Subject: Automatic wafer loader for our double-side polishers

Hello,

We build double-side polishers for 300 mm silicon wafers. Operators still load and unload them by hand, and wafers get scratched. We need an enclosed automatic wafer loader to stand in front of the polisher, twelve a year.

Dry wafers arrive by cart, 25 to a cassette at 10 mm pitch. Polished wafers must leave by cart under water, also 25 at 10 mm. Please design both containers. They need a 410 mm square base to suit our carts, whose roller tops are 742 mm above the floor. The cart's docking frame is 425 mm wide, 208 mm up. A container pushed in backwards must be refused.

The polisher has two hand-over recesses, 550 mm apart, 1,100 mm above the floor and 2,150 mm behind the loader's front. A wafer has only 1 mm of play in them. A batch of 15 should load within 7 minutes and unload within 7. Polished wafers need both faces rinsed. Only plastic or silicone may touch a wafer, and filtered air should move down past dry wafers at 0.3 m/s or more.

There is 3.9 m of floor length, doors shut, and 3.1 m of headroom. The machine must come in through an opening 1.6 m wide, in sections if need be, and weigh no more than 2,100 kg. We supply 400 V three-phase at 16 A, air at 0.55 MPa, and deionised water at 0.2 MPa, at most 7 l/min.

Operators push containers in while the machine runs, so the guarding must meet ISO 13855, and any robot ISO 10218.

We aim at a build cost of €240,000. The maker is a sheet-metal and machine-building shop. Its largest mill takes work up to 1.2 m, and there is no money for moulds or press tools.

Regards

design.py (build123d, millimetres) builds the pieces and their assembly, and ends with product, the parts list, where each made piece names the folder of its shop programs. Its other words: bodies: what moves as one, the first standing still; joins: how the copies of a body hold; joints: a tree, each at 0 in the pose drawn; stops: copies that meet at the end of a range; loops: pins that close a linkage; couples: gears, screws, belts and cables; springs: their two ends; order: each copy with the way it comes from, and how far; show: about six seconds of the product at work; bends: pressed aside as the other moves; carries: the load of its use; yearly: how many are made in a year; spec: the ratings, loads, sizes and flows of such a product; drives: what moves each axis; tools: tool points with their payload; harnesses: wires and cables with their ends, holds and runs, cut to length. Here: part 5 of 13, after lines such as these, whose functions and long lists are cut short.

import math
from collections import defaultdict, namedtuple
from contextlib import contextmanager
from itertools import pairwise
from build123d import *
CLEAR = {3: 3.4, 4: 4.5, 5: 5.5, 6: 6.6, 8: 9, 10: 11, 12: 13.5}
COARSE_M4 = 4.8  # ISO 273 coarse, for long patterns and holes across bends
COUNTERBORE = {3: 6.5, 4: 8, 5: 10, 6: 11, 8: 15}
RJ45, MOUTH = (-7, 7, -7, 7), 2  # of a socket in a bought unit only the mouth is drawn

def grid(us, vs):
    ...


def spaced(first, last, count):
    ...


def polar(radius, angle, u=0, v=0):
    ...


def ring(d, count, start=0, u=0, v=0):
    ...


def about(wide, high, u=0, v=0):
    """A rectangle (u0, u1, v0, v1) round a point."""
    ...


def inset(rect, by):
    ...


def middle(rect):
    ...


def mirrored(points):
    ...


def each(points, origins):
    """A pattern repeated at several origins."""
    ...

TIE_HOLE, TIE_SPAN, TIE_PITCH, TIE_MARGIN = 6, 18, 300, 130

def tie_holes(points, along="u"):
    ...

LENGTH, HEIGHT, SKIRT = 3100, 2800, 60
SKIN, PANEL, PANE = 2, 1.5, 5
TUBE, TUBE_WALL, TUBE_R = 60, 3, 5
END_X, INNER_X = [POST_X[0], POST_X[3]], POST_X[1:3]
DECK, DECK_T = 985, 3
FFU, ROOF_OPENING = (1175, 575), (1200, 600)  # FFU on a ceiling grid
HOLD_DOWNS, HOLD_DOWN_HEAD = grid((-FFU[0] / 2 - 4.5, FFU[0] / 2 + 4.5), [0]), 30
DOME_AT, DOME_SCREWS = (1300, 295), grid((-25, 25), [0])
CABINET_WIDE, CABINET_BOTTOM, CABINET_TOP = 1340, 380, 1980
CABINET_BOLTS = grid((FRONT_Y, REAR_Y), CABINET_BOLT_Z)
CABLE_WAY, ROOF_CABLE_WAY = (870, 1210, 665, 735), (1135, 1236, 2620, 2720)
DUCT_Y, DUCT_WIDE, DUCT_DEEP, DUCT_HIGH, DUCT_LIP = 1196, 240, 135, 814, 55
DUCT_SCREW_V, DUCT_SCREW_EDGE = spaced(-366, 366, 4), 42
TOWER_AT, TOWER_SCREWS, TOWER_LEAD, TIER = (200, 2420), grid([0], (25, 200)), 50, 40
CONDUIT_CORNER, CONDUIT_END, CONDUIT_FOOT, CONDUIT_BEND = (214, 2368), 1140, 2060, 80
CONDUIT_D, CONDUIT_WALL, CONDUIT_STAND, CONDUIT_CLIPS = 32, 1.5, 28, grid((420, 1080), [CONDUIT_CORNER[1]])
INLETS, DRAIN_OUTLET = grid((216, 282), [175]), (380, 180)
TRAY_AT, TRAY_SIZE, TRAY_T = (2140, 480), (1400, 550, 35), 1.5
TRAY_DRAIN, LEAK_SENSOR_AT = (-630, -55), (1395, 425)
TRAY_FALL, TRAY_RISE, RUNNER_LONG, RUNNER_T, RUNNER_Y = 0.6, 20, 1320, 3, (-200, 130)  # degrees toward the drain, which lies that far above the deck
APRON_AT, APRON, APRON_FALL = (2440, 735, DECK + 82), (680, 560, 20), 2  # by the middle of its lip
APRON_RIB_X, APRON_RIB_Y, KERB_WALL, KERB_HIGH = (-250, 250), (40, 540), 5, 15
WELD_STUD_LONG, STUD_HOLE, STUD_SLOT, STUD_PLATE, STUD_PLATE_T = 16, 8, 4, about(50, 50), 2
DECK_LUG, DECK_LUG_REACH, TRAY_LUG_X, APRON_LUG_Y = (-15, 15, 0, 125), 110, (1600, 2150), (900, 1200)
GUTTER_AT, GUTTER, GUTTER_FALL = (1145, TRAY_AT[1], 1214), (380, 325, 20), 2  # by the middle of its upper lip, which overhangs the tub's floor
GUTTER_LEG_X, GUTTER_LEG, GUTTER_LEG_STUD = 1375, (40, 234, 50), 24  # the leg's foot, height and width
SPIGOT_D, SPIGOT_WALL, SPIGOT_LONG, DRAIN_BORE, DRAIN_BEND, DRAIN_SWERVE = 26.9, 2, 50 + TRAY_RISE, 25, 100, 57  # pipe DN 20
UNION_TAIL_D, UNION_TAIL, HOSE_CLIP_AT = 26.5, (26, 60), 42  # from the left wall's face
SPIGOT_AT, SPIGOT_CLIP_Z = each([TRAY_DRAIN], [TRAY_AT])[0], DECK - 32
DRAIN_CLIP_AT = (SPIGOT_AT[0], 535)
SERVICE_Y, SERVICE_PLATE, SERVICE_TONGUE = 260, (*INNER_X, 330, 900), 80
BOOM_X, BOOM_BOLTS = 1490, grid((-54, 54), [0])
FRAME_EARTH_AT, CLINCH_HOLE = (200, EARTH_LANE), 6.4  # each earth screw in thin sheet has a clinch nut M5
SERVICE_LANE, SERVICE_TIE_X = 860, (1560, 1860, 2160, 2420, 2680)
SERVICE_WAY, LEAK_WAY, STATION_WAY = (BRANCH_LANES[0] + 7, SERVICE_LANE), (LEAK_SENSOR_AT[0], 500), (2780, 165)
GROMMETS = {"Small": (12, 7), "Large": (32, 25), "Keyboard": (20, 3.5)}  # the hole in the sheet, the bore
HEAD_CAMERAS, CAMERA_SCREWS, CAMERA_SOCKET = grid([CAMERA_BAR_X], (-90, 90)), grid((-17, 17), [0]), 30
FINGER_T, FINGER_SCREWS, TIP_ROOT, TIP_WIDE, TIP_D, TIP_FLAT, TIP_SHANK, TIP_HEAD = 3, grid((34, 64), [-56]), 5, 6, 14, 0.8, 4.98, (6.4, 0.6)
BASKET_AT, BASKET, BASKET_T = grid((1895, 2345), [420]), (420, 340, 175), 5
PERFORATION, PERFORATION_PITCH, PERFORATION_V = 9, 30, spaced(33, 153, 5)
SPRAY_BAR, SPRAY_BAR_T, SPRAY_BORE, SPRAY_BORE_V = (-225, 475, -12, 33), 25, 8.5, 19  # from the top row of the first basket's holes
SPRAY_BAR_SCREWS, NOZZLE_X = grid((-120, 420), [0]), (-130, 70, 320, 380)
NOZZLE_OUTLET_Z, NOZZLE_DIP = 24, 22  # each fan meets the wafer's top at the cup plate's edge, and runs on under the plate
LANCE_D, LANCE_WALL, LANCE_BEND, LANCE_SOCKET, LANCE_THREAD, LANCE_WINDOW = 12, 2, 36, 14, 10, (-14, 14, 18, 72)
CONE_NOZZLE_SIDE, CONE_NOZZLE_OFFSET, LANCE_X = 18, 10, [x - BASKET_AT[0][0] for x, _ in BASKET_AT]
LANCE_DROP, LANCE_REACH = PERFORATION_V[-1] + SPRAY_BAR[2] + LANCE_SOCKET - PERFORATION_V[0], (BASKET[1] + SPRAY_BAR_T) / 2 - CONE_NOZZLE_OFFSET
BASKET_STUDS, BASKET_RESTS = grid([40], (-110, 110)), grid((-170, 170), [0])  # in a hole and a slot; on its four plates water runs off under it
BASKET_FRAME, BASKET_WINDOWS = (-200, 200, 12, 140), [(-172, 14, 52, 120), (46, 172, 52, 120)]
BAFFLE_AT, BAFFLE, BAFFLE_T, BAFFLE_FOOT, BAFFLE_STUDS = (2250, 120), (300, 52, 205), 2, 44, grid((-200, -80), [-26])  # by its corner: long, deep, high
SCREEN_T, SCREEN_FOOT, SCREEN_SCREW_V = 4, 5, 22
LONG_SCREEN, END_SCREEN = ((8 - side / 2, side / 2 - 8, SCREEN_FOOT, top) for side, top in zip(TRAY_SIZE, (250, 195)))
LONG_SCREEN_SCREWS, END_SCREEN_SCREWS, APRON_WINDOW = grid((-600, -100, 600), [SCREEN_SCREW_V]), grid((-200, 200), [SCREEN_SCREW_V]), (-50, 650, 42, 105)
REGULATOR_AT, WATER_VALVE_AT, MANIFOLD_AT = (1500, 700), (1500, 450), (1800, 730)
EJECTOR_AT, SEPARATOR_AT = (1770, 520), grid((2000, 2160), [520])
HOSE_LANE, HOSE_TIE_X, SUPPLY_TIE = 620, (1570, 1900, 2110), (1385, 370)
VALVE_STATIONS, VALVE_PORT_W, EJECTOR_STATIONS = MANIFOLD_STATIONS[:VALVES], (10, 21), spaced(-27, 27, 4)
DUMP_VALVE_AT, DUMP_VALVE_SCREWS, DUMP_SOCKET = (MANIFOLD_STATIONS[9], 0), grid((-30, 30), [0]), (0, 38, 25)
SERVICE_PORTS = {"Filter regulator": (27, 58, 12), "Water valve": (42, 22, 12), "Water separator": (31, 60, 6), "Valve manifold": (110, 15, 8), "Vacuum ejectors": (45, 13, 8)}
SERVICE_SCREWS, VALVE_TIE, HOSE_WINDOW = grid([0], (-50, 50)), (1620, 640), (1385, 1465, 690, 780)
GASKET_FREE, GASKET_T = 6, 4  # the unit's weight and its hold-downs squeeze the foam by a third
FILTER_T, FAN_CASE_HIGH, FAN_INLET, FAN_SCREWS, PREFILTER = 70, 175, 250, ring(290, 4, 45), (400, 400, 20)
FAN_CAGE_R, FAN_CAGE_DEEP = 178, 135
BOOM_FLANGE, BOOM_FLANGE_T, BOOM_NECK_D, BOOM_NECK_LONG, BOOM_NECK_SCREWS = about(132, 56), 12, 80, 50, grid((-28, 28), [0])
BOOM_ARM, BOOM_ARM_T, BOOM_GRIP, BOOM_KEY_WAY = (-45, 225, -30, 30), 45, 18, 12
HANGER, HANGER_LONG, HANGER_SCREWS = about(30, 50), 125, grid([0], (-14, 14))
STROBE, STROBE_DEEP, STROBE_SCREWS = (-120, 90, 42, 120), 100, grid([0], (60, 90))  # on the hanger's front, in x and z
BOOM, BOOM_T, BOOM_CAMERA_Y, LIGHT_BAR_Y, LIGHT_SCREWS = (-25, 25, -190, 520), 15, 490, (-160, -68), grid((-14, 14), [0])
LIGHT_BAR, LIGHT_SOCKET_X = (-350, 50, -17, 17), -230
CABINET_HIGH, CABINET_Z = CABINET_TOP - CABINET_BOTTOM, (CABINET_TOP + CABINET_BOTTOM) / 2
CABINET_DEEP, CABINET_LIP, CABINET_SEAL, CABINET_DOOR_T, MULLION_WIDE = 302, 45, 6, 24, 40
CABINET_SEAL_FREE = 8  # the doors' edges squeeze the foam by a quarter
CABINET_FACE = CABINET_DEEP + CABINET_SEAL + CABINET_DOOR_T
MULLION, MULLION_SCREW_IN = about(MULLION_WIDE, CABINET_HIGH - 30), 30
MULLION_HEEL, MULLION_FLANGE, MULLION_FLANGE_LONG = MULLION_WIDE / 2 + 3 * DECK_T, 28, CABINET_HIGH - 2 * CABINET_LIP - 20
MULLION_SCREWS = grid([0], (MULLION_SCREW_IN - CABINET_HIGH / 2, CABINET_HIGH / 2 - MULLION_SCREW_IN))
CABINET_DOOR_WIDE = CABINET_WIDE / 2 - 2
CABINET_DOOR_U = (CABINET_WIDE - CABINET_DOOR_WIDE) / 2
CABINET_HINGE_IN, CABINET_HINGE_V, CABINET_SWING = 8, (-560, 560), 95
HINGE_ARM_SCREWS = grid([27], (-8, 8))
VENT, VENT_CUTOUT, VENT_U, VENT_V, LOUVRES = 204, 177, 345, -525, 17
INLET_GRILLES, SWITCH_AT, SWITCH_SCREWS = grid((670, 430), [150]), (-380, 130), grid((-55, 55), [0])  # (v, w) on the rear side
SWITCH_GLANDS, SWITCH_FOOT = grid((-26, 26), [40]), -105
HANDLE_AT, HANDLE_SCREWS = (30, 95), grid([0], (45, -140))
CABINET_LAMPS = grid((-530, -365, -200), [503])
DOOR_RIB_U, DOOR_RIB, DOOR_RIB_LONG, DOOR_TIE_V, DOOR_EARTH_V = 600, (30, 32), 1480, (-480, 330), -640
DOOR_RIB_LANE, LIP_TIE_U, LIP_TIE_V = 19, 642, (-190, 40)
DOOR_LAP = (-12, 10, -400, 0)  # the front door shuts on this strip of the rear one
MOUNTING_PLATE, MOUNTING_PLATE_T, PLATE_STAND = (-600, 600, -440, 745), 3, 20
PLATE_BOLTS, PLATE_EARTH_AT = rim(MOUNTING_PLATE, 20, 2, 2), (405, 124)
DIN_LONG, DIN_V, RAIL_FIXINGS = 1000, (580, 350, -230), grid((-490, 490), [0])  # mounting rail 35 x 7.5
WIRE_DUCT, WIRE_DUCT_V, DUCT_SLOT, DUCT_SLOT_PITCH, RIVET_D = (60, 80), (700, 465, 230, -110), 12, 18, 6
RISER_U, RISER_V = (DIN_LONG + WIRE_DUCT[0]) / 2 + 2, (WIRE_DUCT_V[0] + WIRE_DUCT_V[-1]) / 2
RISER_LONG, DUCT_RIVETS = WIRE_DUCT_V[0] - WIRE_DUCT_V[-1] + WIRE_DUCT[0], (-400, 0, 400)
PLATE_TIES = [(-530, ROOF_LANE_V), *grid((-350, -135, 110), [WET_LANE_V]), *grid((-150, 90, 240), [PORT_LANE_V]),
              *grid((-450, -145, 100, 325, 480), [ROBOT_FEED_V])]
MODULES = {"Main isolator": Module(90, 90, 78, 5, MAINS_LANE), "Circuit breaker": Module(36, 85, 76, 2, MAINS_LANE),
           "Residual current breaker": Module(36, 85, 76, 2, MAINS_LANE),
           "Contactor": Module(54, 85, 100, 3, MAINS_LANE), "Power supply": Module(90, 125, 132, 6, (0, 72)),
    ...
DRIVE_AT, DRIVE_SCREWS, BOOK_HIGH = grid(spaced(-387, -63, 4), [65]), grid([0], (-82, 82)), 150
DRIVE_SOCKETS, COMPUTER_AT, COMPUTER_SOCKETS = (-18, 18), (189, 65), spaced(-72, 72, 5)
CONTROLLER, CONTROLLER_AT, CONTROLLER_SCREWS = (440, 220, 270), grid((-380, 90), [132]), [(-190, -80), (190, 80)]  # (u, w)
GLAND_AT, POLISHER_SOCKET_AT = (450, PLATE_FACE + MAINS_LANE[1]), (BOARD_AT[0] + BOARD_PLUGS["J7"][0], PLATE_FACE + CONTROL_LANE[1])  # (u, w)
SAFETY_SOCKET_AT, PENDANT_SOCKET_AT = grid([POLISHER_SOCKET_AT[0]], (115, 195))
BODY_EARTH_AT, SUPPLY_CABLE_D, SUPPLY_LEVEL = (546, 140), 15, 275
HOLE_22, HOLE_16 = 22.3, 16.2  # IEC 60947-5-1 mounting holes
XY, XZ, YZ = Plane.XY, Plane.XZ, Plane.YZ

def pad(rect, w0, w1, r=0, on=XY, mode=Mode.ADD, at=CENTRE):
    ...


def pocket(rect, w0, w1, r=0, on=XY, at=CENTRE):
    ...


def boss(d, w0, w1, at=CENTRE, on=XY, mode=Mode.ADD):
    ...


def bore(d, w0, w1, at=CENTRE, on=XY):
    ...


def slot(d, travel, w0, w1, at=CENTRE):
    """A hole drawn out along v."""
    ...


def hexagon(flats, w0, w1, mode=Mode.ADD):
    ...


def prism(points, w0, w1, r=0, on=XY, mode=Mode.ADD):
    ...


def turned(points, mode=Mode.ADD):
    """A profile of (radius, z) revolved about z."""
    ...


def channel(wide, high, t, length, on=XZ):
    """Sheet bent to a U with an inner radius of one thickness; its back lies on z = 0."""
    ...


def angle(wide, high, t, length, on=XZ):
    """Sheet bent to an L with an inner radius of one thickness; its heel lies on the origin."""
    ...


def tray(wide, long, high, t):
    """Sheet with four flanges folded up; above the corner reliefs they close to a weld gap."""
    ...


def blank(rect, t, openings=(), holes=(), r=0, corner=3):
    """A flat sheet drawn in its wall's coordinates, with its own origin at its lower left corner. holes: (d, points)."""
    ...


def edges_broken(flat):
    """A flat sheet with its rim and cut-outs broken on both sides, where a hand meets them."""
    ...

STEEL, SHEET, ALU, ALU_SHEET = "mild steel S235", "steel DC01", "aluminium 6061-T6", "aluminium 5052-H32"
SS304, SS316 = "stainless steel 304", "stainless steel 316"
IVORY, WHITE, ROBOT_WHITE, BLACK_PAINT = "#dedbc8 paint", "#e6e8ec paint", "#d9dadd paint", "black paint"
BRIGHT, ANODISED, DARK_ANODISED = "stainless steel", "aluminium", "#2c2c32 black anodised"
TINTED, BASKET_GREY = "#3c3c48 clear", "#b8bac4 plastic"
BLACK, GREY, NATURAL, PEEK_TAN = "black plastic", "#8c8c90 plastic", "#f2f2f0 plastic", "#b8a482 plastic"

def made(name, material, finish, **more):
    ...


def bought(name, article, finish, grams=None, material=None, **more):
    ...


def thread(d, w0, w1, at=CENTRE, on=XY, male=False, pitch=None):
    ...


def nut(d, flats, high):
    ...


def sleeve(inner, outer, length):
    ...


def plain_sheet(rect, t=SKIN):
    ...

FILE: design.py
def finger_tip(end_d, end_long):
    r, shank = TIP_D / 2, TIP_SHANK / 2
    with BuildPart() as tip:
        turned([(0, -FINGER_T), (shank, -FINGER_T), (shank, 0), (r, 0), (r, 1), (TIP_ROOT, (TIP_WIDE - TIP_FLAT) / 2), (TIP_ROOT, (TIP_WIDE + TIP_FLAT) / 2),
                (r, TIP_WIDE - 1), (r, TIP_WIDE), (0, TIP_WIDE)])
        boss(end_d, -FINGER_T - end_long, -FINGER_T)
    return tip.part


@made("Finger tip", "PEEK", PEEK_TAN, set=True)
def make_finger_tip():
    """Its shank is hot-staked to a head behind the finger."""
    return finger_tip(*TIP_HEAD)


# ---- Rinse station
@made("Drip tray", SS316, BRIGHT)
def make_drip_tray():  # its corners and their reliefs are TIG-welded watertight; the beads aren't drawn
    with BuildPart() as piece:
        tray(*TRAY_SIZE, TRAY_T)
        bore(SPIGOT_D + 0.1, 0, TRAY_T, [TRAY_DRAIN])
        bore(COARSE_M4, -TRAY_SIZE[1], TRAY_SIZE[1], LONG_SCREEN_SCREWS, XZ)
        bore(COARSE_M4, -TRAY_SIZE[0], TRAY_SIZE[0], END_SCREEN_SCREWS, YZ)
    return piece.part


def wedge(start, end, rise, fall):
    """A rib that stands on the deck, under a floor that is rise high at u = 0."""
    with BuildPart() as rib:
        prism([(start, 0), (end, 0), *((u, rise + u * math.tan(math.radians(fall))) for u in (end, start))], 0, RUNNER_T)
    return rib.part


@made("Tray runner", SS316, BRIGHT)
def make_tray_runner():
    return wedge(-RUNNER_LONG / 2 - TRAY_DRAIN[0], RUNNER_LONG / 2 - TRAY_DRAIN[0], TRAY_RISE, TRAY_FALL)


@made("Drip apron", SS316, BRIGHT)
def make_drip_apron():
    """It lies under the wafers' way from the polisher, and sheds their drips into the tray."""
    wide, long, high = APRON
    with BuildPart() as apron:
        channel(wide, high, TRAY_T, long)
    return apron.part


@made("Apron rib", SS316, BRIGHT)
def make_apron_rib():
    return wedge(*APRON_RIB_Y, APRON_AT[2] - DECK, APRON_FALL)


@made("Deck lug", SS316, BRIGHT)
def make_deck_lug():
    with BuildPart() as lug:
        pad(DECK_LUG, 0, RUNNER_T)
        fillet(lug.edges().filter_by(Axis.Z).group_by(Axis.Y)[-1], 8)
        bore(STUD_HOLE, 0, RUNNER_T, [(0, DECK_LUG_REACH)])
    return lug.part


@made("Drip gutter", SS316, BRIGHT)
def make_drip_gutter():
    """It lies under the gripper's way to the tub, and sheds the drips of wafer and fingers into the tray."""
    wide, long, high = GUTTER
    with BuildPart() as gutter:
        channel(wide, high, TRAY_T, long, YZ)
    return gutter.part


@made("Gutter leg", SS316, BRIGHT)
def make_gutter_leg():
    foot, high, wide = GUTTER_LEG
    with BuildPart() as leg:
        angle(foot, high, RUNNER_T, wide, YZ)
        bore(STUD_HOLE, 0, RUNNER_T, [(0, GUTTER_LEG_STUD)])
    return leg.part


@made("Front splash screen", "PVC", "clear")
def make_front_splash_screen():
    return screwed_sheet(LONG_SCREEN, SCREEN_T, LONG_SCREEN_SCREWS)


@made("Rear splash screen", "PVC", "clear")
def make_rear_splash_screen():
    with BuildPart() as screen:
        blank(LONG_SCREEN, SCREEN_T, [APRON_WINDOW], [(CLEAR[4], LONG_SCREEN_SCREWS)], r=3, corner=6)
    return screen.part


@made("End splash screen", "PVC", "clear")
def make_end_splash_screen():  # the gutter passes over it
    return screwed_sheet(END_SCREEN, SCREEN_T, END_SCREEN_SCREWS)


@made("Drain spigot", SS316, BRIGHT)
def make_drain_spigot():  # it hangs plumb through the tray's floor, and is sawn and welded flush with it
    with BuildPart() as spigot:
        boss(SPIGOT_D, -1, SPIGOT_LONG)
        bore(SPIGOT_D - 2 * SPIGOT_WALL, -1, SPIGOT_LONG)
        split(bisect_by=XY.rotated((0, TRAY_FALL, 0)))
    return spigot.part


@bought("Drain hose", "EPDM water hose 25 x 3.5", "black rubber", 820, "rubber EPDM")
def make_drain_hose():
    """From the union in the left wall it rises steadily past the lifts and round the deck strut, then behind the service plate to the tray's spigot."""
    (y, z), x, lane = DRAIN_OUTLET, DRAIN_CLIP_AT[0], SERVICE_Y + CONDUIT_STAND
    swerve = [(INNER_X[0] + u, lane + v, z + w) for u, v, w in ((-180, 0, 19), (-70, DRAIN_SWERVE, 21), (60, DRAIN_SWERVE, 24))]
    way = [(UNION_TAIL[0], y, z), (130, y, z), (230, lane, z + 2), *swerve, (x, lane, z + 28), (x, lane, DECK - 330),
           (x, SPIGOT_AT[1], DECK - 150), (x, SPIGOT_AT[1], DECK - 15)]
    with BuildPart() as hose:
        with BuildLine() as path:
            FilletPolyline(*[(u, v - y, w - z) for u, v, w in way], radius=DRAIN_BEND)
        with BuildSketch(YZ.offset(way[0][0])):
            Circle(CONDUIT_D / 2)
            Circle(DRAIN_BORE / 2, mode=Mode.SUBTRACT)
        sweep(path=path.line)
    return hose.part


def perforations(columns):
    reach = (columns - 1) * PERFORATION_PITCH / 2
    return grid(spaced(-reach, reach, columns), PERFORATION_V)


def basket_front(w0, w1, on):
    """Two windows, the way for the lance, and the holes in what is left as rails and mullion."""
    def beside(u, v):
        return not any(u0 < u < u1 and v0 < v < v1 for u0, u1, v0, v1 in (inset(cut, -PERFORATION / 2) for cut in (*BASKET_WINDOWS, LANCE_WINDOW)))

    bore(PERFORATION, w0, w1, [at for at in perforations(13) if beside(*at)], on)
    for cut in (*BASKET_WINDOWS, LANCE_WINDOW):
        pocket(cut, w0, w1, 4, on)


@made("Rinse basket", "PP", BASKET_GREY)
def make_rinse_basket():
    with BuildPart() as basket:
        tray(*BASKET, BASKET_T)
        bore(PERFORATION, -BASKET[1], 0, perforations(13), XZ)
        bore(PERFORATION, -BASKET[0], BASKET[0], perforations(10), YZ)
        pocket(about(14, BASKET[1] - 80), 0, BASKET_T, 6, at=grid(spaced(-160, 160, 5), [0]))
        basket_front(0, BASKET[1], XZ)
        bore(STUD_HOLE, 0, BASKET_T, BASKET_STUDS[:1])
        slot(STUD_HOLE, STUD_SLOT, 0, BASKET_T, BASKET_STUDS[1:])
    return basket.part


@made("Basket frame", "PP", NATURAL)
def make_basket_frame():
    """Welded on the basket's front, it stiffens the wall round the windows, under the spray bar."""
    with BuildPart() as frame:
        pad(BASKET_FRAME, 0, BASKET_T, 6)
        basket_front(0, BASKET_T, XY)
    return frame.part


@made("Perforated wall", SS316, "#6c6e72 stainless steel")
def make_perforated_wall():
    """It breaks the spray toward the door and the operator station, and lets the clean air through. Its foot lies on y = 0, its wing on x = 0."""
    (long, deep, high), t = BAFFLE, BAFFLE_T
    rows, foot = spaced(45, high - 20, 6), long - 30
    with BuildPart() as wall:
        angle(high, BAFFLE_FOOT, t, foot, YZ.offset(foot / 2 - long))
        angle(long, deep, t, high - 15, Plane((0, (high + 15) / 2, 0), (-1, 0, 0), (0, 1, 0)))
        bore(PERFORATION, 0, t, grid(spaced(18 - long, -20, 10), rows))
        bore(PERFORATION, -t, 0, [(v, w) for v in rows for w in (18, deep - 12)], YZ)
        bore(STUD_HOLE, -t, 0, mirrored(BAFFLE_STUDS), XZ)
    return wall.part


@made("Spray bar", "PVC", NATURAL)
def make_spray_bar():
    with BuildPart() as bar:
        pad(SPRAY_BAR, 0, SPRAY_BAR_T)
        for d, end in ((SPRAY_BORE, LANCE_X[-1] + 10), (10, SPRAY_BAR[0] + 14)):
            bore(d, SPRAY_BAR[0], end, [(SPRAY_BORE_V, SPRAY_BAR_T / 2)], YZ)
        bore(8, -SPRAY_BAR[3], -SPRAY_BORE_V, grid(NOZZLE_X, [SPRAY_BAR_T / 2]), XZ)
        for d, end in ((LANCE_D - 2 * LANCE_WALL, SPRAY_BORE_V), (LANCE_D + 0.1, SPRAY_BAR[2] + LANCE_SOCKET)):
            bore(d, -end, -SPRAY_BAR[2], grid(LANCE_X, [SPRAY_BAR_T / 2]), XZ)
        with Locations(*(Plane((x, SPRAY_BAR[2] + LANCE_SOCKET, SPRAY_BAR_T / 2), z_dir=(0, 1, 0)) for x in LANCE_X)):  # each socket ends in the drill's point
            Cone((LANCE_D + 0.1) / 2, 0, 0.3 * (LANCE_D + 0.1), align=(Align.CENTER, Align.CENTER, Align.MIN), mode=Mode.SUBTRACT)
        bore(8, 0, SPRAY_BAR_T, SPRAY_BAR_SCREWS)
    return bar.part


@bought("Spray nozzle", "deflector fan spray nozzle 1 l/min, M8", NATURAL, 6, "PVDF", threads=thread(8, 0, -8, male=True))
def make_spray_nozzle():
    with BuildPart() as nozzle:
        hexagon(16, 0, 8)
        turned([(0, -8), (4, -8), (4, 8), (7, 8), (7, 26), (3, 32), (0, 32)])
        bore(3, -8, NOZZLE_OUTLET_Z + 2)
        bore(2, 0, 12, on=Plane((0, 0, NOZZLE_OUTLET_Z), z_dir=(0, *polar(1, -NOZZLE_DIP))))
    return nozzle.part


@made("Spray lance", "PVC", NATURAL, threads=thread(LANCE_D, -LANCE_REACH, LANCE_THREAD + 2 - LANCE_REACH, [(0, -LANCE_DROP)], XZ, male=True, pitch=1))
def make_spray_lance():  # solvent-cemented into the bar
    with BuildPart() as lance:
        with BuildLine() as path:
            FilletPolyline((0, 0, 0), (0, 0, -LANCE_DROP), (0, LANCE_REACH, -LANCE_DROP), radius=LANCE_BEND)
        with BuildSketch():
            Circle(LANCE_D / 2)
            Circle(LANCE_D / 2 - LANCE_WALL, mode=Mode.SUBTRACT)
        sweep(path=path.line)
    return lance.part


@bought("Cone nozzle", "tangential full cone spray nozzle 120 degrees, 1 l/min, M12 x 1", NATURAL, 12, "PVDF", threads=thread(LANCE_D, LANCE_THREAD, 0, on=XZ, pitch=1))
def make_cone_nozzle():
    half = CONE_NOZZLE_SIDE / 2
    with BuildPart() as nozzle:
        pad((-half, half, -LANCE_THREAD, CONE_NOZZLE_OFFSET + half), -half, half, 2)
        boss(12, half, half + 5, [(0, CONE_NOZZLE_OFFSET)])
        bore(LANCE_D, -1, LANCE_THREAD, on=XZ)
        bore(4, -CONE_NOZZLE_OFFSET - 2, 0, on=XZ)
        bore(2, 0, half + 5, [(0, CONE_NOZZLE_OFFSET)])
    return nozzle.part


@bought("Spray bar fitting", "push-in fitting 8 mm, M10", NATURAL, 8, "PP", threads=thread(10, 0, -10, male=True))
def make_spray_bar_fitting():
    with BuildPart() as fitting:
        hexagon(16, 0, 20)
        boss(10, -10, 0)
        bore(6, -10, 20)
        bore(8, 5, 20)
    return fitting.part


# ---- Cable duct and signal tower
@made("Duct side", SHEET, IVORY)
def make_duct_side():
    with BuildPart() as side:
        channel(DUCT_DEEP, DUCT_LIP, SKIN, DUCT_HIGH)
        bore(4, DUCT_DEEP / 2 - SKIN, DUCT_DEEP / 2, grid(DUCT_SCREW_V, [DUCT_SCREW_EDGE]), YZ)
    return side.part


DUCT_COVER = about(DUCT_WIDE - 4 * SKIN, DUCT_HIGH)
DUCT_SCREWS = grid((DUCT_SCREW_EDGE - DUCT_WIDE / 2, DUCT_WIDE / 2 - DUCT_SCREW_EDGE), DUCT_SCREW_V)


@made("Duct cover", SHEET, IVORY)
def make_duct_cover():
    return edges_broken(screwed_sheet(DUCT_COVER, PANEL, DUCT_SCREWS))


@made("Duct cap", SHEET, IVORY)
def make_duct_cap():
    return edges_broken(plain_sheet((0, DUCT_DEEP, 0, DUCT_WIDE)))


@made("Station conduit", SS304, BRIGHT)
def make_station_conduit():
    with BuildPart() as conduit:
        run, drop = CONDUIT_END - CONDUIT_CORNER[0], CONDUIT_CORNER[1] - CONDUIT_FOOT
        with BuildLine() as path:
            FilletPolyline((run, 0), (0, 0), (0, -drop), radius=CONDUIT_BEND)
        with BuildSketch(YZ.offset(run)):
            Circle(CONDUIT_D / 2)
            Circle(CONDUIT_D / 2 - CONDUIT_WALL, mode=Mode.SUBTRACT)
        sweep(path=path.line)
    return conduit.part


@bought("Conduit clip", "snap clip for tube 32, M4", GREY, 9, "PA6", threads=thread(4, 0, 9))
def make_conduit_clip():
    with BuildPart() as clip:
        pad(about(16, 20), 0, CONDUIT_STAND - 12)
        boss(CONDUIT_D + 5, -8, 8, [(0, CONDUIT_STAND)], YZ)
        bore(CONDUIT_D, -8, 8, [(0, CONDUIT_STAND)], YZ)
        pocket(about(16, CONDUIT_D - 1.4), CONDUIT_STAND, 2 * CONDUIT_STAND)
        bore(4, 0, 9)
    return clip.part


TOWER_UNIT = "wall signal tower with four LED tiers and buzzer 24 V 6 W"


def tower_section(z0, z1):
    pad((-34, 34, -56, -10), z0, z1)
    boss(68, z0, z1, [(0, -56)])


@bought("Signal tower", TOWER_UNIT, "#dcdcd8 plastic", 320, "ABS", threads=thread(4, 0, 8, TOWER_SCREWS, XZ))
def make_signal_tower():
    top = 5 * TIER + 26
    with BuildPart() as tower:
        pad((-46, 46, 0, top), 0, 10, 4, XZ)
        tower_section(0, TIER)
        tower_section(5 * TIER, top)
        bore(9, 0, 4, [(0, -56)])
        bore(4, 0, 8, TOWER_SCREWS, XZ)
    return tower.part


@bought("Blue lamp tier", TOWER_UNIT, "#14286e plastic", 50, "PC")
@bought("Green lamp tier", TOWER_UNIT, "#1c5a2c plastic", 50, "PC")
@bought("Amber lamp tier", TOWER_UNIT, "#f0b020 plastic", 50, "PC")
@bought("Red lamp tier", TOWER_UNIT, "#7a141c plastic", 50, "PC")
def make_lamp_tier():
    with BuildPart() as tier:
        tower_section(0, TIER)
    return tier.part


# ---- Utilities
@bought("Bulkhead fitting", "push-in bulkhead union 12 mm, M20 x 1", "#50504a plastic", 60, threads=thread(20, 0, -25, male=True, pitch=1))
def make_bulkhead_fitting():
    with BuildPart() as fitting:
        hexagon(27, 0, 8)
        boss(20, -25, 26)
        bore(7.5, -25, 26)
        bore(12, 10, 26)
    return fitting.part


@bought("Bulkhead nut", "bulkhead nut M20 x 1", BRIGHT, 14, threads=thread(20, 0, 6, pitch=1))
def make_bulkhead_nut():
    return nut(20, 27, 6)


def hose_tail(outer, inner, straight, radius, turn):
    with BuildPart() as hose:
        with BuildLine(YZ) as path:
            Line((0, 0), (0, straight))
            JernArc((0, straight), (0, 1), radius, turn)
        with BuildSketch():
            Circle(outer / 2)
            Circle(inner / 2, mode=Mode.SUBTRACT)
        sweep(path=path.line)
    return hose.part


@bought("Supply hose tail", "PU hose 12 x 9", "clear", 6, "TPU")
def make_supply_hose_tail():
    return hose_tail(12, 9, 35, 90, 30)


@bought("Hose clip", "stepless ear clamp 33 with open interlock, band 9 x 0.6", BRIGHT, 5, SS304, flexible=True)
def make_hose_clip():
    with BuildPart() as clip:
        with BuildSketch():
            for band, mode in ((0.6, Mode.ADD), (0, Mode.SUBTRACT)):
                Circle(CONDUIT_D / 2 + band, mode=mode)
                with Locations((0, CONDUIT_D / 2)):
                    RectangleRounded(5 + 2 * band, 6 + 2 * band, 0.8 + band, mode=mode)
        extrude(amount=4.5, both=True)
    return clip.part


@bought("Drain union", "PVC bulkhead union with hose tail 25, M40 x 1.5", "#6a6c70 plastic", 150, "PVC", threads=thread(40, 0, -25, male=True, pitch=1.5))
def make_drain_union():
    with BuildPart() as union:
        turned([(14, -20), (10.5, -20), (10.5, -UNION_TAIL[1]), (11.5, -UNION_TAIL[1]), (UNION_TAIL_D / 2, 4 - UNION_TAIL[1]), (UNION_TAIL_D / 2, -25), (20, -25), (20, 0),
                (28, 0), (28, 8), (22, 8), (22, 30), (31, 30), (31, 56), (22, 56), (22, 76), (14, 76)])
        bore(38, 58, 76)
    return union.part


@bought("Drain union nut", "PVC back nut M40 x 1.5", "#6a6c70 plastic", 15, "PVC", threads=thread(40, 0, 10, pitch=1.5))
def make_drain_union_nut():
    return nut(40, 50, 10)


@bought("Drain hose tail", "drain hose 38 x 30", "black rubber", 35, "rubber EPDM")
def make_drain_hose_tail():
    return hose_tail(38, 30, 35, 120, 12)


def service_foot(wide):
    pad(about(wide, 116), 0, 3, 3)
    bore(CLEAR[4], 0, 3, SERVICE_SCREWS)


def service_ports(name, sides=(-1, 1)):
    half, high, hose = SERVICE_PORTS[name]
    for side in sides:
        bore(hose, *sorted((side * half, side * (half - MOUTH))), [(0, high)], YZ)


@bought("Filter regulator", "air filter regulator G1/4 with gauge and shut-off valve, 1 MPa", "#d8d8d4 plastic", 520)
def make_filter_regulator():
    with BuildPart() as unit:
        service_foot(50)
        pad(about(54, 50), 3, 85, 5)
        boss(44, 25, 115, [(0, 58)], XZ)
        boss(38, -80, -25, [(0, 58)], XZ)
        boss(40, 85, 105)
        service_ports("Filter regulator")
    return unit.part


@bought("Water separator", "water separator for vacuum lines G1/4", "#d8d8d4 plastic", 300)
def make_water_separator():
    with BuildPart() as unit:
        service_foot(50)
        pad(about(62, 44), 3, 90, 8)
        boss(56, 22, 130, [(0, 60)], XZ)
        service_ports("Water separator")
    return unit.part


@bought("Valve manifold", "manifold of 7 solenoid valves 5/2, 24 V 0.5 W each, with exhaust throttles and a D-sub socket", "#c4c6c8 plastic", 1200,
        threads=thread(4, 28, 16, each(DUMP_VALVE_SCREWS, [DUMP_VALVE_AT])))
def make_valve_manifold():
    with BuildPart() as unit:
        service_foot(220)
        pad(about(220, 80), 3, 28, 3)
        pad(about(14, 76), 28, 62, 1, at=grid(VALVE_STATIONS, [0]))
        bore(4, 16, 28, each(DUMP_VALVE_SCREWS, [DUMP_VALVE_AT]))
        bore(4, 30, 40, grid(VALVE_STATIONS, VALVE_PORT_W), XZ)
        service_ports("Valve manifold")
    return unit.part


@bought("Dump valve", "two-channel monitored soft-start and exhaust valve with pressure switch, for the manifold, 24 V 3 W", "#c4c6c8 plastic", 480)
def make_dump_valve():
    """It feeds and vents the gallery of the seven valves. The port that runs through to the ejectors stays live, so no wafer drops at a stop."""
    with BuildPart() as valve:
        pad(about(78, 76), 0, 48, 3)
        bore(CLEAR[4], 0, 48, DUMP_VALVE_SCREWS)
        bore(COUNTERBORE[4], 8, 48, DUMP_VALVE_SCREWS)
        bore(12, -DUMP_SOCKET[1], MOUTH - DUMP_SOCKET[1], [DUMP_SOCKET[::2]], XZ)
    return valve.part


@bought("Vacuum ejectors", "block of four vacuum ejectors 40 l/min with check valves, release valves and vacuum switches 24 V 8 W", "#c4c6c8 plastic", 700)
def make_vacuum_ejectors():
    stations = grid(EJECTOR_STATIONS, [0])
    with BuildPart() as unit:
        service_foot(90)
        pad(about(90, 84), 3, 22, 2)
        pad(about(16, 80), 22, 80, 2, at=stations)
        pad(about(16, 30, 0, 20), 80, 98, 2, at=stations)
        bore(6, -42, -32, grid(EJECTOR_STATIONS, [SERVICE_PORTS["Vacuum ejectors"][1]]), XZ)
        service_ports("Vacuum ejectors", [1])
    return unit.part


@bought("Water valve", "PFA solenoid valve 2/2 with flow setting for deionised water 24 V 5 W", NATURAL, 280)
def make_water_valve():
    with BuildPart() as unit:
        service_foot(44)
        pad(about(44, 44), 3, 40, 3)
        boss(20, -42, 42, [(0, 22)], YZ)
        boss(36, 40, 85)
        service_ports("Water valve")
    return unit.part


@made("Service plate", SHEET, IVORY)
def make_service_plate():
    with BuildPart() as plate:
        x0, x1, z0, z1 = SERVICE_PLATE
        tapped = each(SERVICE_SCREWS, [REGULATOR_AT, WATER_VALVE_AT, MANIFOLD_AT, EJECTOR_AT, *SEPARATOR_AT])
        ties = tie_holes(grid(SERVICE_TIE_X, [SERVICE_LANE])) + tie_holes(grid(HOSE_TIE_X, [HOSE_LANE])) + tie_holes([VALVE_TIE, SUPPLY_TIE], "v")
        blank((x0, LENGTH - SKIN, z0, z1), DECK_T, [(x1, LENGTH + TUBE, z0 - TUBE, z1 - SERVICE_TONGUE), HOSE_WINDOW],
              [(4, tapped), (CLEAR[4], [DRAIN_CLIP_AT]), (GROMMETS["Large"][0], [SERVICE_WAY]), (TIE_HOLE, ties)], corner=10)
    return plate.part


# ---- Fan filter units
@bought("Filter gasket", "soft foam sealing strip 15 x 6", "black rubber", 35, "foam")
def make_filter_gasket():
    with BuildPart() as gasket:
        pad(about(*FFU), 0, GASKET_FREE)
        pocket(inset(about(*FFU), 15), 0, GASKET_FREE)
    return gasket.part


@bought("Fine filter", "HEPA filter H14 1175 x 575 x 70", "#e8e8e4 plastic", 7000)
def make_fine_filter():
    with BuildPart() as pack:
        pad(about(*FFU), 0, FILTER_T)
        for start in (0, FILTER_T - 4):
            pocket(inset(about(*FFU), 18), start, start + 4)
    return pack.part


@made("Fan case", ALU_SHEET, ANODISED)
def make_fan_case():
    with BuildPart() as case:
        tray(*FFU, FAN_CASE_HIGH, SKIN)
        bore(FAN_INLET, 0, SKIN)
        bore(CLEAR[5], 0, SKIN, FAN_SCREWS)
        bore(GROMMETS["Small"][0], 0, FFU[1], [(0, FAN_CAGE_DEEP)], XZ)
    return case.part


ROOF_FAN = "centrifugal fan 310 mm with EC motor 230 V 170 W, inlet ring and cage"


@bought("Roof fan motor", ROOF_FAN, BLACK_PAINT, 2600, threads=thread(5, 0, 8, FAN_SCREWS))
def make_roof_fan_motor():
    with BuildPart() as cage:
        turned([(FAN_INLET / 2, 0), (180, 0), (180, 8), (FAN_INLET / 2, 8), (106, 24), (103, 24)])
        boss(10, 8, FAN_CAGE_DEEP, ring(344, 4))
        pad(about(2 * FAN_CAGE_R, 20), FAN_CAGE_DEEP - 5, FAN_CAGE_DEEP, 4)
        pad(about(20, 2 * FAN_CAGE_R), FAN_CAGE_DEEP - 5, FAN_CAGE_DEEP, 4)
        boss(90, 70, FAN_CAGE_DEEP)
        bore(5, 0, 8, FAN_SCREWS)
    return cage.part


@bought("Roof fan impeller", ROOF_FAN, BLACK, 1100)
def make_roof_fan_impeller():
    with BuildPart() as impeller:
        turned([(108, 25), (155, 25), (155, 28), (108, 28)])
        turned([(0, 66), (50, 66), (50, 115), (155, 115), (155, 118), (45.05, 118), (45.05, 69.9), (0, 69.9)])
        with BuildSketch(XY.offset(28)):
            with PolarLocations(128, 7):
                Rectangle(70, 3, rotation=55)
        extrude(amount=87)
    return impeller.part


FAN_STACK = GASKET_T + FILTER_T + FAN_CASE_HIGH


@bought("Fan hold-down", "hold-down bolt M4 x 255 with a knurled head of 30", BRIGHT, 58, SS304, threads=thread(4, 12 - FAN_STACK, -FAN_STACK - 6, male=True))
def make_fan_hold_down():
    with BuildPart() as bolt:
        boss(HOLD_DOWN_HEAD, 0, 6)
        boss(4, -FAN_STACK - 6, 0)
    return bolt.part


@bought("Prefilter", "prefilter G4 400 x 400 x 20", "#e8e8e4 plastic", 350)
def make_prefilter():
    with BuildPart() as mat:
        pad(about(*PREFILTER[:2]), 0, PREFILTER[2])
        pocket(inset(about(*PREFILTER[:2]), 20), 0, 5)
    return mat.part


# ---- Cameras
@bought("Dome camera", "ceiling camera 24 V 5 W", NATURAL, 300, threads=thread(4, 0, 8, DOME_SCREWS))
def make_dome_camera():
    with BuildPart() as camera:
        turned([(0, 0), (42, 0), (42, 32), (24, 44), (24, 70), (0, 70)])
        with Locations((0, 0, 95)):
            Sphere(40)
        bore(4, 0, 8, DOME_SCREWS)
        pocket(RJ45, 0, MOUTH)
    return camera.part


@made("Boom flange", ALU, DARK_ANODISED)
def make_boom_flange():
    with BuildPart() as flange:
        pad(BOOM_FLANGE, 0, BOOM_FLANGE_T, 4)
        bore(CLEAR[6], 0, BOOM_FLANGE_T, BOOM_BOLTS + HANGER_SCREWS)
        bore(COUNTERBORE[6], 5, BOOM_FLANGE_T, HANGER_SCREWS)
    return flange.part


@made("Boom neck", ALU, DARK_ANODISED)
def make_boom_neck():
    with BuildPart() as neck:
        boss(BOOM_NECK_D, 0, BOOM_NECK_LONG)
        bore(6, 0, 20, BOOM_NECK_SCREWS)
        bore(6, BOOM_NECK_LONG - 20, BOOM_NECK_LONG, HANGER_SCREWS)
    return neck.part


@made("Boom arm", ALU, DARK_ANODISED)
def make_boom_arm():
    with BuildPart() as arm:
        pad(BOOM_ARM, 0, BOOM_ARM_T)
        bore(CLEAR[6], 0, BOOM_ARM_T, BOOM_NECK_SCREWS + HANGER_SCREWS)
        bore(COUNTERBORE[6], BOOM_GRIP, BOOM_ARM_T, HANGER_SCREWS)
        bore(COUNTERBORE[6], 0, BOOM_ARM_T - BOOM_GRIP, BOOM_NECK_SCREWS)
        bore(BOOM_KEY_WAY, 0, BOOM_ARM_T, BOOM_BOLTS[1:])  # for the flange's screw and its key
    return arm.part


@made("Boom hanger", ALU, DARK_ANODISED)
def make_boom_hanger():
    with BuildPart() as hanger:
        pad(HANGER, 0, HANGER_LONG)
        for start in (0, HANGER_LONG - 20):
            bore(6, start, start + 20, HANGER_SCREWS)
        bore(CLEAR[6], *HANGER[2:], STROBE_SCREWS, XZ)
        bore(COUNTERBORE[6], HANGER[2], HANGER[3] - BOOM_GRIP, STROBE_SCREWS, XZ)
    return hanger.part


@bought("Light controller", "two-channel LED light controller in a finned case 24 V 30 W", BLACK_PAINT, 1400, threads=thread(6, 0, 14, STROBE_SCREWS))
def make_light_controller():
    u0, u1, v0, v1 = STROBE
    with BuildPart() as case:
        pad(STROBE, 0, STROBE_DEEP, 8)
        pocket(about(6, v1 - v0 - 24), STROBE_DEEP - 8, STROBE_DEEP, 2, at=grid(spaced(u0 + 20, u1 - 20, 13), [(v0 + v1) / 2]))
        bore(6, 0, 14, STROBE_SCREWS)
    return case.part


@made("Camera boom", ALU, DARK_ANODISED)
def make_camera_boom():
    with BuildPart() as boom:
        pad(BOOM, 0, BOOM_T)
        bore(CLEAR[6], 0, BOOM_T, HANGER_SCREWS)
        bore(25, 0, BOOM_T, [(0, BOOM_CAMERA_Y)])
        bore(CLEAR[4], 0, BOOM_T, each(CAMERA_SCREWS, [(0, BOOM_CAMERA_Y)]) + each(LIGHT_SCREWS, grid([0], LIGHT_BAR_Y)))
    return boom.part


@bought("Light bar", "LED bar light 400 mm 24 V 12 W", BLACK_PAINT, 480, threads=thread(4, -12, 0, LIGHT_SCREWS))
def make_light_bar():
    with BuildPart() as bar:
        pad(LIGHT_BAR, -24, 0, 3)
        pocket(inset(LIGHT_BAR, 6), -24, -23)
        bore(4, -12, 0, LIGHT_SCREWS)
    return bar.part


# ---- Electrical cabinet
def from_wall(points):
    """(y, z) on the left wall as the cabinet's (u, v)."""
    return [(CABINET_WIDE / 2 - y, z - CABINET_Z) for y, z in points]

@made("Cabinet back", SHEET, WHITE)
def make_cabinet_back():
    with BuildPart() as back:
        pad(about(CABINET_WIDE, CABINET_HIGH), 0, SKIN)
        pocket(about(CABLE_WAY[1] - CABLE_WAY[0], CABLE_WAY[3] - CABLE_WAY[2]), 0, SKIN, 3, at=from_wall([middle(CABLE_WAY)]))
        bore(CLEAR[6], 0, SKIN, from_wall(CABINET_BOLTS))
    return back.part


@made("Cabinet side", SHEET, WHITE)
def make_cabinet_side():
    with BuildPart() as side:
        angle(CABINET_LIP, CABINET_DEEP - SKIN, SKIN, CABINET_HIGH)
        bore(CLEAR[4], 0, SKIN, each(HINGE_ARM_SCREWS, grid([CABINET_HINGE_IN], CABINET_HINGE_V)))
        bore(TIE_HOLE, 0, SKIN, tie_holes(grid([CABINET_WIDE / 2 - LIP_TIE_U], [side * v for v in LIP_TIE_V for side in (-1, 1)]), "v"))
    return side.part


@made("Cabinet rear side", SHEET, WHITE)
def make_cabinet_rear_side():
    def local(points):
        return [(-v, CABINET_DEEP - w) for v, w in points]
    with BuildPart() as side:
        add(make_cabinet_side())
        pocket(about(VENT_CUTOUT, VENT_CUTOUT), 0, SKIN, 1, YZ, local(INLET_GRILLES))
        bore(CLEAR[4], 0, SKIN, local(each(SWITCH_SCREWS, [SWITCH_AT])), YZ)
    return side.part


@bought("Supply switch", "enclosed padlockable switch disconnector 400 V 25 A, four poles, IP65, with two cable glands", "#e0c020 plastic", 650, "PC",
        threads=thread(4, 0, 9, SWITCH_SCREWS))
def make_supply_switch():  # it makes the whole cabinet dead from outside
    with BuildPart() as switch:
        pad(about(160, 110), 0, 85, 8)
        boss(64, 85, 95)
        pad(about(70, 14), 95, 118, 5)
        boss(32, SWITCH_FOOT, -80, SWITCH_GLANDS, YZ)
        bore(4, 0, 9, SWITCH_SCREWS)
    return switch.part


def cabinet_end():
    angle(CABINET_LIP, CABINET_DEEP - SKIN, SKIN, CABINET_WIDE - 2 * CABINET_LIP)
    pad((0, SKIN, SKIN - CABINET_WIDE / 2, CABINET_WIDE / 2 - SKIN), 3 * SKIN, CABINET_DEEP - SKIN)
    bore(4, 0, SKIN, [(MULLION_SCREW_IN, 0)])


@made("Cabinet floor", SHEET, WHITE)
def make_cabinet_floor():
    with BuildPart() as floor:
        cabinet_end()
        bore(CLEAR[6], 0, SKIN, each(CONTROLLER_SCREWS, [(u, CABINET_DEEP - w) for u, w in CONTROLLER_AT]), YZ)
        for d, (u, w) in ((32.5, GLAND_AT), (20.5, POLISHER_SOCKET_AT), (20.5, SAFETY_SOCKET_AT), (20.5, PENDANT_SOCKET_AT), (CLINCH_HOLE, BODY_EARTH_AT)):
            bore(d, 0, SKIN, [(u, CABINET_DEEP - w)], YZ)
    return floor.part


@made("Cabinet roof", SHEET, WHITE)
def make_cabinet_roof():
    with BuildPart() as roof:
        cabinet_end()
        pocket(about(DUCT_WIDE - 80, DUCT_DEEP - 60, DUCT_Y - CABINET_WIDE / 2, CABINET_DEEP - DUCT_DEEP / 2 - 10), 0, SKIN, 10, YZ)
    return roof.part


@made("Cabinet mullion", SHEET, WHITE)
def make_cabinet_mullion():
    """The handle's cam shuts behind one edge; the other is folded into the cabinet to stiffen it."""
    with BuildPart() as mullion:
        angle(MULLION_HEEL + MULLION_WIDE / 2, MULLION_FLANGE, DECK_T, MULLION_FLANGE_LONG)
        pad(MULLION, 0, DECK_T, at=[(MULLION_HEEL, 0)])
        bore(CLEAR[4], 0, DECK_T, each(MULLION_SCREWS, [(MULLION_HEEL, 0)]))
    return mullion.part


@made("Plate boss", STEEL, WHITE)
def make_plate_boss():
    return sleeve(6, 30, PLATE_STAND)


@bought("Cabinet seal", "foam sealing strip 10 x 8", "black rubber", 70, "foam")
def make_cabinet_seal():
    with BuildPart() as seal:
        pad(about(CABINET_WIDE, CABINET_HIGH), 0, CABINET_SEAL_FREE)
        pocket(inset(about(CABINET_WIDE, CABINET_HIGH), 10), 0, CABINET_SEAL_FREE)
    return seal.part


def cabinet_door(side, holes):
    """Its outer face lies on z = 0."""
    def local(points):
        return [(side * CABINET_DOOR_U - u, v) for u, v in points]
    with BuildPart() as door:
        tray(CABINET_DOOR_WIDE, CABINET_HIGH, CABINET_DOOR_T, SKIN)
        pocket(about(VENT_CUTOUT, VENT_CUTOUT), 0, SKIN, 1, at=local([(side * VENT_U, VENT_V)]))
        for d, points in holes:
            bore(d, 0, SKIN, local(points))
    return door.part


@made("Cabinet front door", SHEET, WHITE)
def make_cabinet_front_door():
    return cabinet_door(1, [(HOLE_22, [HANDLE_AT]), (CLEAR[4], each(HANDLE_SCREWS, [HANDLE_AT]))])


@made("Cabinet rear door", SHEET, WHITE)
def make_cabinet_rear_door():
    return cabinet_door(-1, [(HOLE_22, CABINET_LAMPS)])


@made("Door rib", SHEET, WHITE)
def make_door_rib():
    """It stiffens a cabinet door and carries its loom and earth screw; it fits either way up."""
    with BuildPart() as rib:
        angle(*DOOR_RIB, SKIN, DOOR_RIB_LONG)
        bore(TIE_HOLE, 0, SKIN, each(grid([0], (12, 26)), [(side * v, 0) for v in DOOR_TIE_V for side in (-1, 1)]), YZ)
        bore(CLINCH_HOLE, 0, SKIN, grid((-DOOR_EARTH_V, DOOR_EARTH_V), [DOOR_RIB_LANE]), YZ)
    return rib.part


@made("Door lap strip", SHEET, WHITE)
def make_door_lap_strip():
    return plain_sheet(DOOR_LAP)


@bought("Cabinet hinge arm", "concealed weld-on cabinet hinge", WHITE, 90, STEEL,
        threads=thread(4, -CABINET_SEAL - CABINET_DOOR_T / 2, -8, HINGE_ARM_SCREWS))
def make_cabinet_hinge_arm():
    foot = -CABINET_SEAL - CABINET_DOOR_T / 2
    with BuildPart() as arm:
        prism([(0, 4), (0, -4), (22, -4), (22, foot), (32, foot), (32, 4)], -15, 15, on=XZ)
        boss(8, -15, 15, on=XZ)
        boss(5, -30, 30, on=XZ)
        bore(4, foot, -8, HINGE_ARM_SCREWS)
    return arm.part


@bought("Cabinet hinge eye", "concealed weld-on cabinet hinge", WHITE, 30, STEEL)
def make_cabinet_hinge_eye():
    with BuildPart() as eye:
        pad((-4, 4, -30, 30), 0, CABINET_DOOR_T / 2 - SKIN)
        boss(8, -30, 30, on=XZ)
        pocket(about(10, 30.3), -5, 6)
        bore(5.1, -30, 30, on=XZ)
    return eye.part


HANDLE_UNIT, FILTER_FAN = "lockable cabinet swing handle with cam", "snap-in filter fan 204 mm with motor 230 V 20 W"
CAM_W, CAM_RAMP = CABINET_DEEP - CABINET_FACE, 2.4


@bought("Handle dish", HANDLE_UNIT, "#a9adb0 plastic", 220, threads=thread(4, 0, 8, HANDLE_SCREWS))
def make_handle_dish():
    with BuildPart() as dish:
        pad((-18, 18, -162, 68), 0, 12, 5)
        pad((-13, 13, 18, 60), 12, 20, 4)
        boss(22, -14, 0)
        bore(12.1, -14, 12)
        bore(4, 0, 8, HANDLE_SCREWS)
    return dish.part


@bought("Handle lever", HANDLE_UNIT, BLACK, 120, threads=thread(5, CAM_W, CAM_W + 10))
def make_handle_lever():
    with BuildPart() as lever:
        pad((-13, 13, -148, 12), 12.1, 24, 8)
        boss(12, CAM_W, 12.1)
        bore(5, CAM_W, CAM_W + 10)
    return lever.part


@bought("Handle cam", HANDLE_UNIT, "zinc steel", 14)
def make_handle_cam():
    with BuildPart() as cam:
        pad((-32, 8, -8, 8), CAM_W - 3, CAM_W, 4)
        for side in (-1, 1):  # ramps, which draw the door on to its seal
            prism([(side * 2, CAM_W), (side * 8, CAM_W - CAM_RAMP), (side * 8, CAM_W)], -32, -8, on=YZ, mode=Mode.SUBTRACT)
        bore(CLEAR[5], CAM_W - 3, CAM_W)
    return cam.part


@bought("Inlet grille", "filter grille 204 x 204 with mat", "#9a9698 plastic", 300, "ABS")
def make_inlet_grille():
    with BuildPart() as grille:
        pad(about(VENT, VENT), 0, 14, 3)
        pocket(about(VENT, 6), 5, 14, at=grid([0], spaced(-90, 90, LOUVRES)))
        pad(about(VENT_CUTOUT - 0.2, VENT_CUTOUT - 0.2), -22, 0, 2)
        pad(about(30, VENT_CUTOUT + 1), -SKIN - 2, -SKIN)
    return grille.part


@bought("Vent grille", FILTER_FAN, "#9a9698 plastic", 800, "ABS")
def make_vent_grille():
    with BuildPart() as grille:
        add(make_inlet_grille())
        pad(about(126, 126), -62, -22, 6)
        bore(118, -62, -24)
        boss(40, -50, -24)
    return grille.part


@bought("Vent fan rotor", FILTER_FAN, BLACK, 120)
def make_vent_fan_rotor():
    with BuildPart() as rotor:
        boss(54, -54, -28)
        with Locations((0, 0, -41)):
            with PolarLocations(40, 5):
                Box(32, 28, 2, rotation=(35, 0, 0))
        bore(40.1, -50.1, -28)
    return rotor.part


@made("Mounting plate", "galvanised steel DX51D", "zinc steel")
def make_mounting_plate():
    with BuildPart() as plate:
        tapped = each(RAIL_FIXINGS, grid([0], DIN_V)) + each(DRIVE_SCREWS, DRIVE_AT + [COMPUTER_AT])
        rivets = grid(DUCT_RIVETS, WIRE_DUCT_V) + grid((-RISER_U, RISER_U), [RISER_V + v for v in DUCT_RIVETS])
        blank(MOUNTING_PLATE, MOUNTING_PLATE_T, r=5,
              holes=[(CLEAR[6], PLATE_BOLTS), (4, tapped), (5, [PLATE_EARTH_AT]), (RIVET_D, rivets), (TIE_HOLE, tie_holes(PLATE_TIES))])
    return plate.part


@bought("DIN rail", "mounting rail 35 x 7.5", "zinc steel", 330, SHEET)
def make_din_rail():
    half = [(12.5, 1), (12.5, 7.5), (17.5, 7.5), (17.5, 6.5), (13.5, 6.5), (13.5, 0)]
    with BuildPart() as rail:
        prism(half + [(-v, w) for v, w in reversed(half)], -DIN_LONG / 2, DIN_LONG / 2, on=YZ)
        bore(CLEAR[4], 0, 1, RAIL_FIXINGS)
    return rail.part


def duct_slots(length):
    count = 2 * int(length // (2 * DUCT_SLOT_PITCH))
    return [(k + 0.5 - count / 2) * DUCT_SLOT_PITCH for k in range(count)]


def wire_duct(length, crossings=()):
    """Its fingers are broken out where other ducts meet it."""
    with BuildPart() as duct:
        pad(about(length, WIRE_DUCT[0]), 0, WIRE_DUCT[1])
        pocket(about(length, WIRE_DUCT[0] - 4), 2, WIRE_DUCT[1])
        slots = [u for u in duct_slots(length) if all(abs(u - c) > 40 for c in crossings)]
        pocket(about(DUCT_SLOT, WIRE_DUCT[0]), 10, WIRE_DUCT[1], at=grid(slots, [0]))
        if crossings:
            pocket(about(WIRE_DUCT[0], WIRE_DUCT[0]), 6, WIRE_DUCT[1], at=grid(crossings, [0]))
        boss(RIVET_D - 0.1, -MOUNTING_PLATE_T, 0, grid(DUCT_RIVETS, [0]))
        boss(RIVET_D + 0.8, -MOUNTING_PLATE_T - 2, -MOUNTING_PLATE_T, grid(DUCT_RIVETS, [0]))
        pocket(about(2, RIVET_D + 1), -MOUNTING_PLATE_T - 2, 0, at=grid(DUCT_RIVETS, [0]))
    return duct.part


@bought("Wire duct", "slotted wiring duct 60 x 80 with snap rivets, 1000 long", GREY, 560, "PVC")
def make_wire_duct():
    return wire_duct(DIN_LONG)


@bought("Riser duct", "slotted wiring duct 60 x 80 with snap rivets, 870 long", GREY, 460, "PVC")
def make_riser_duct():
    return wire_duct(RISER_LONG, [v - RISER_V for v in WIRE_DUCT_V])


def pole_places(module):
    return [(k + 0.5) * module.wide / module.poles for k in range(module.poles)]


def socket_places(module):
    return [(k + 0.5) * DUCT_SLOT_PITCH for k in range(module.sockets)]


RAIL_FOOT = [(17.6, 7.5), (17.6, 6.45), (17, 6.45), (17.6, 3)]


def rail_module(name):
    """A housing that snaps on the mounting rail, with a step for terminals at top and bottom."""
    module = wide, high, deep, poles, lane, sockets = MODULES[name]
    half = [*RAIL_FOOT, (high / 2, 3), (high / 2, 0.8 * deep), (high / 2 - 14, 0.8 * deep), (high / 2 - 14, deep)]
    mouth = min(7, wide / poles - 1)
    with BuildPart() as housing:
        prism(half + [(-v, w) for v, w in reversed(half)], 0, wide, on=YZ)
        for start in (-high / 2, high / 2 - 8):
            pocket(about(mouth, mouth), start, start + 8, on=XZ, at=grid(pole_places(module), [lane[1]]))
        if sockets:
            pocket(RJ45, deep - MOUTH, deep, at=grid(socket_places(module), [0]))
    return housing.part


@bought("Main isolator", "main switch and breaker 400 V 20 A, four poles, with earth terminal", "#d0d0cc plastic", 600, "PA6")
def make_main_isolator():
    return rail_module("Main isolator")


@bought("Circuit breaker", "circuit breaker 400 V 10 A, two poles", "#d0d0cc plastic", 240, "PA6")
def make_circuit_breaker():
    return rail_module("Circuit breaker")


@bought("Residual current breaker", "residual current circuit breaker 230 V 10 A, 30 mA, with overcurrent trip, two poles", "#d0d0cc plastic", 220, "PA6")
def make_residual_current_breaker():
    return rail_module("Residual current breaker")


@bought("Contactor", "contactor 400 V 18 A with mirror contact, coil 24 V 3 W", "#50545a plastic", 480, "PA6")
def make_contactor():
    return rail_module("Contactor")


@bought("Power supply", "power supply 230 V to 24 V 20 A", "#a8acb0 plastic", 1300, "PC")
def make_power_supply():
    return rail_module("Power supply")


@bought("Fuse module", "electronic fuse 24 V, eight ways of 4 A", "#d0d0cc plastic", 290, "PC")
def make_fuse_module():
    return rail_module("Fuse module")


@bought("PLC", "programmable controller with field bus master 24 V 12 W", "#50545a plastic", 550, "PC")
def make_plc():
    return rail_module("PLC")


@bought("IO module", "module of 16 inputs and 16 outputs on the controller's side bus, 24 V 3 W", "#50545a plastic", 300, "PC")
def make_io_module():
    return rail_module("IO module")


@bought("Safety relay", "two-channel safety controller 24 V 4 W", "#e0c020 plastic", 300, "PC")
def make_safety_relay():
    return rail_module("Safety relay")


@bought("Safety extension", "module of two-channel inputs, outputs and relay contacts on the safety controller's side bus, 24 V 3 W", "#e0c020 plastic", 280, "PC")
def make_safety_extension():
    return rail_module("Safety extension")
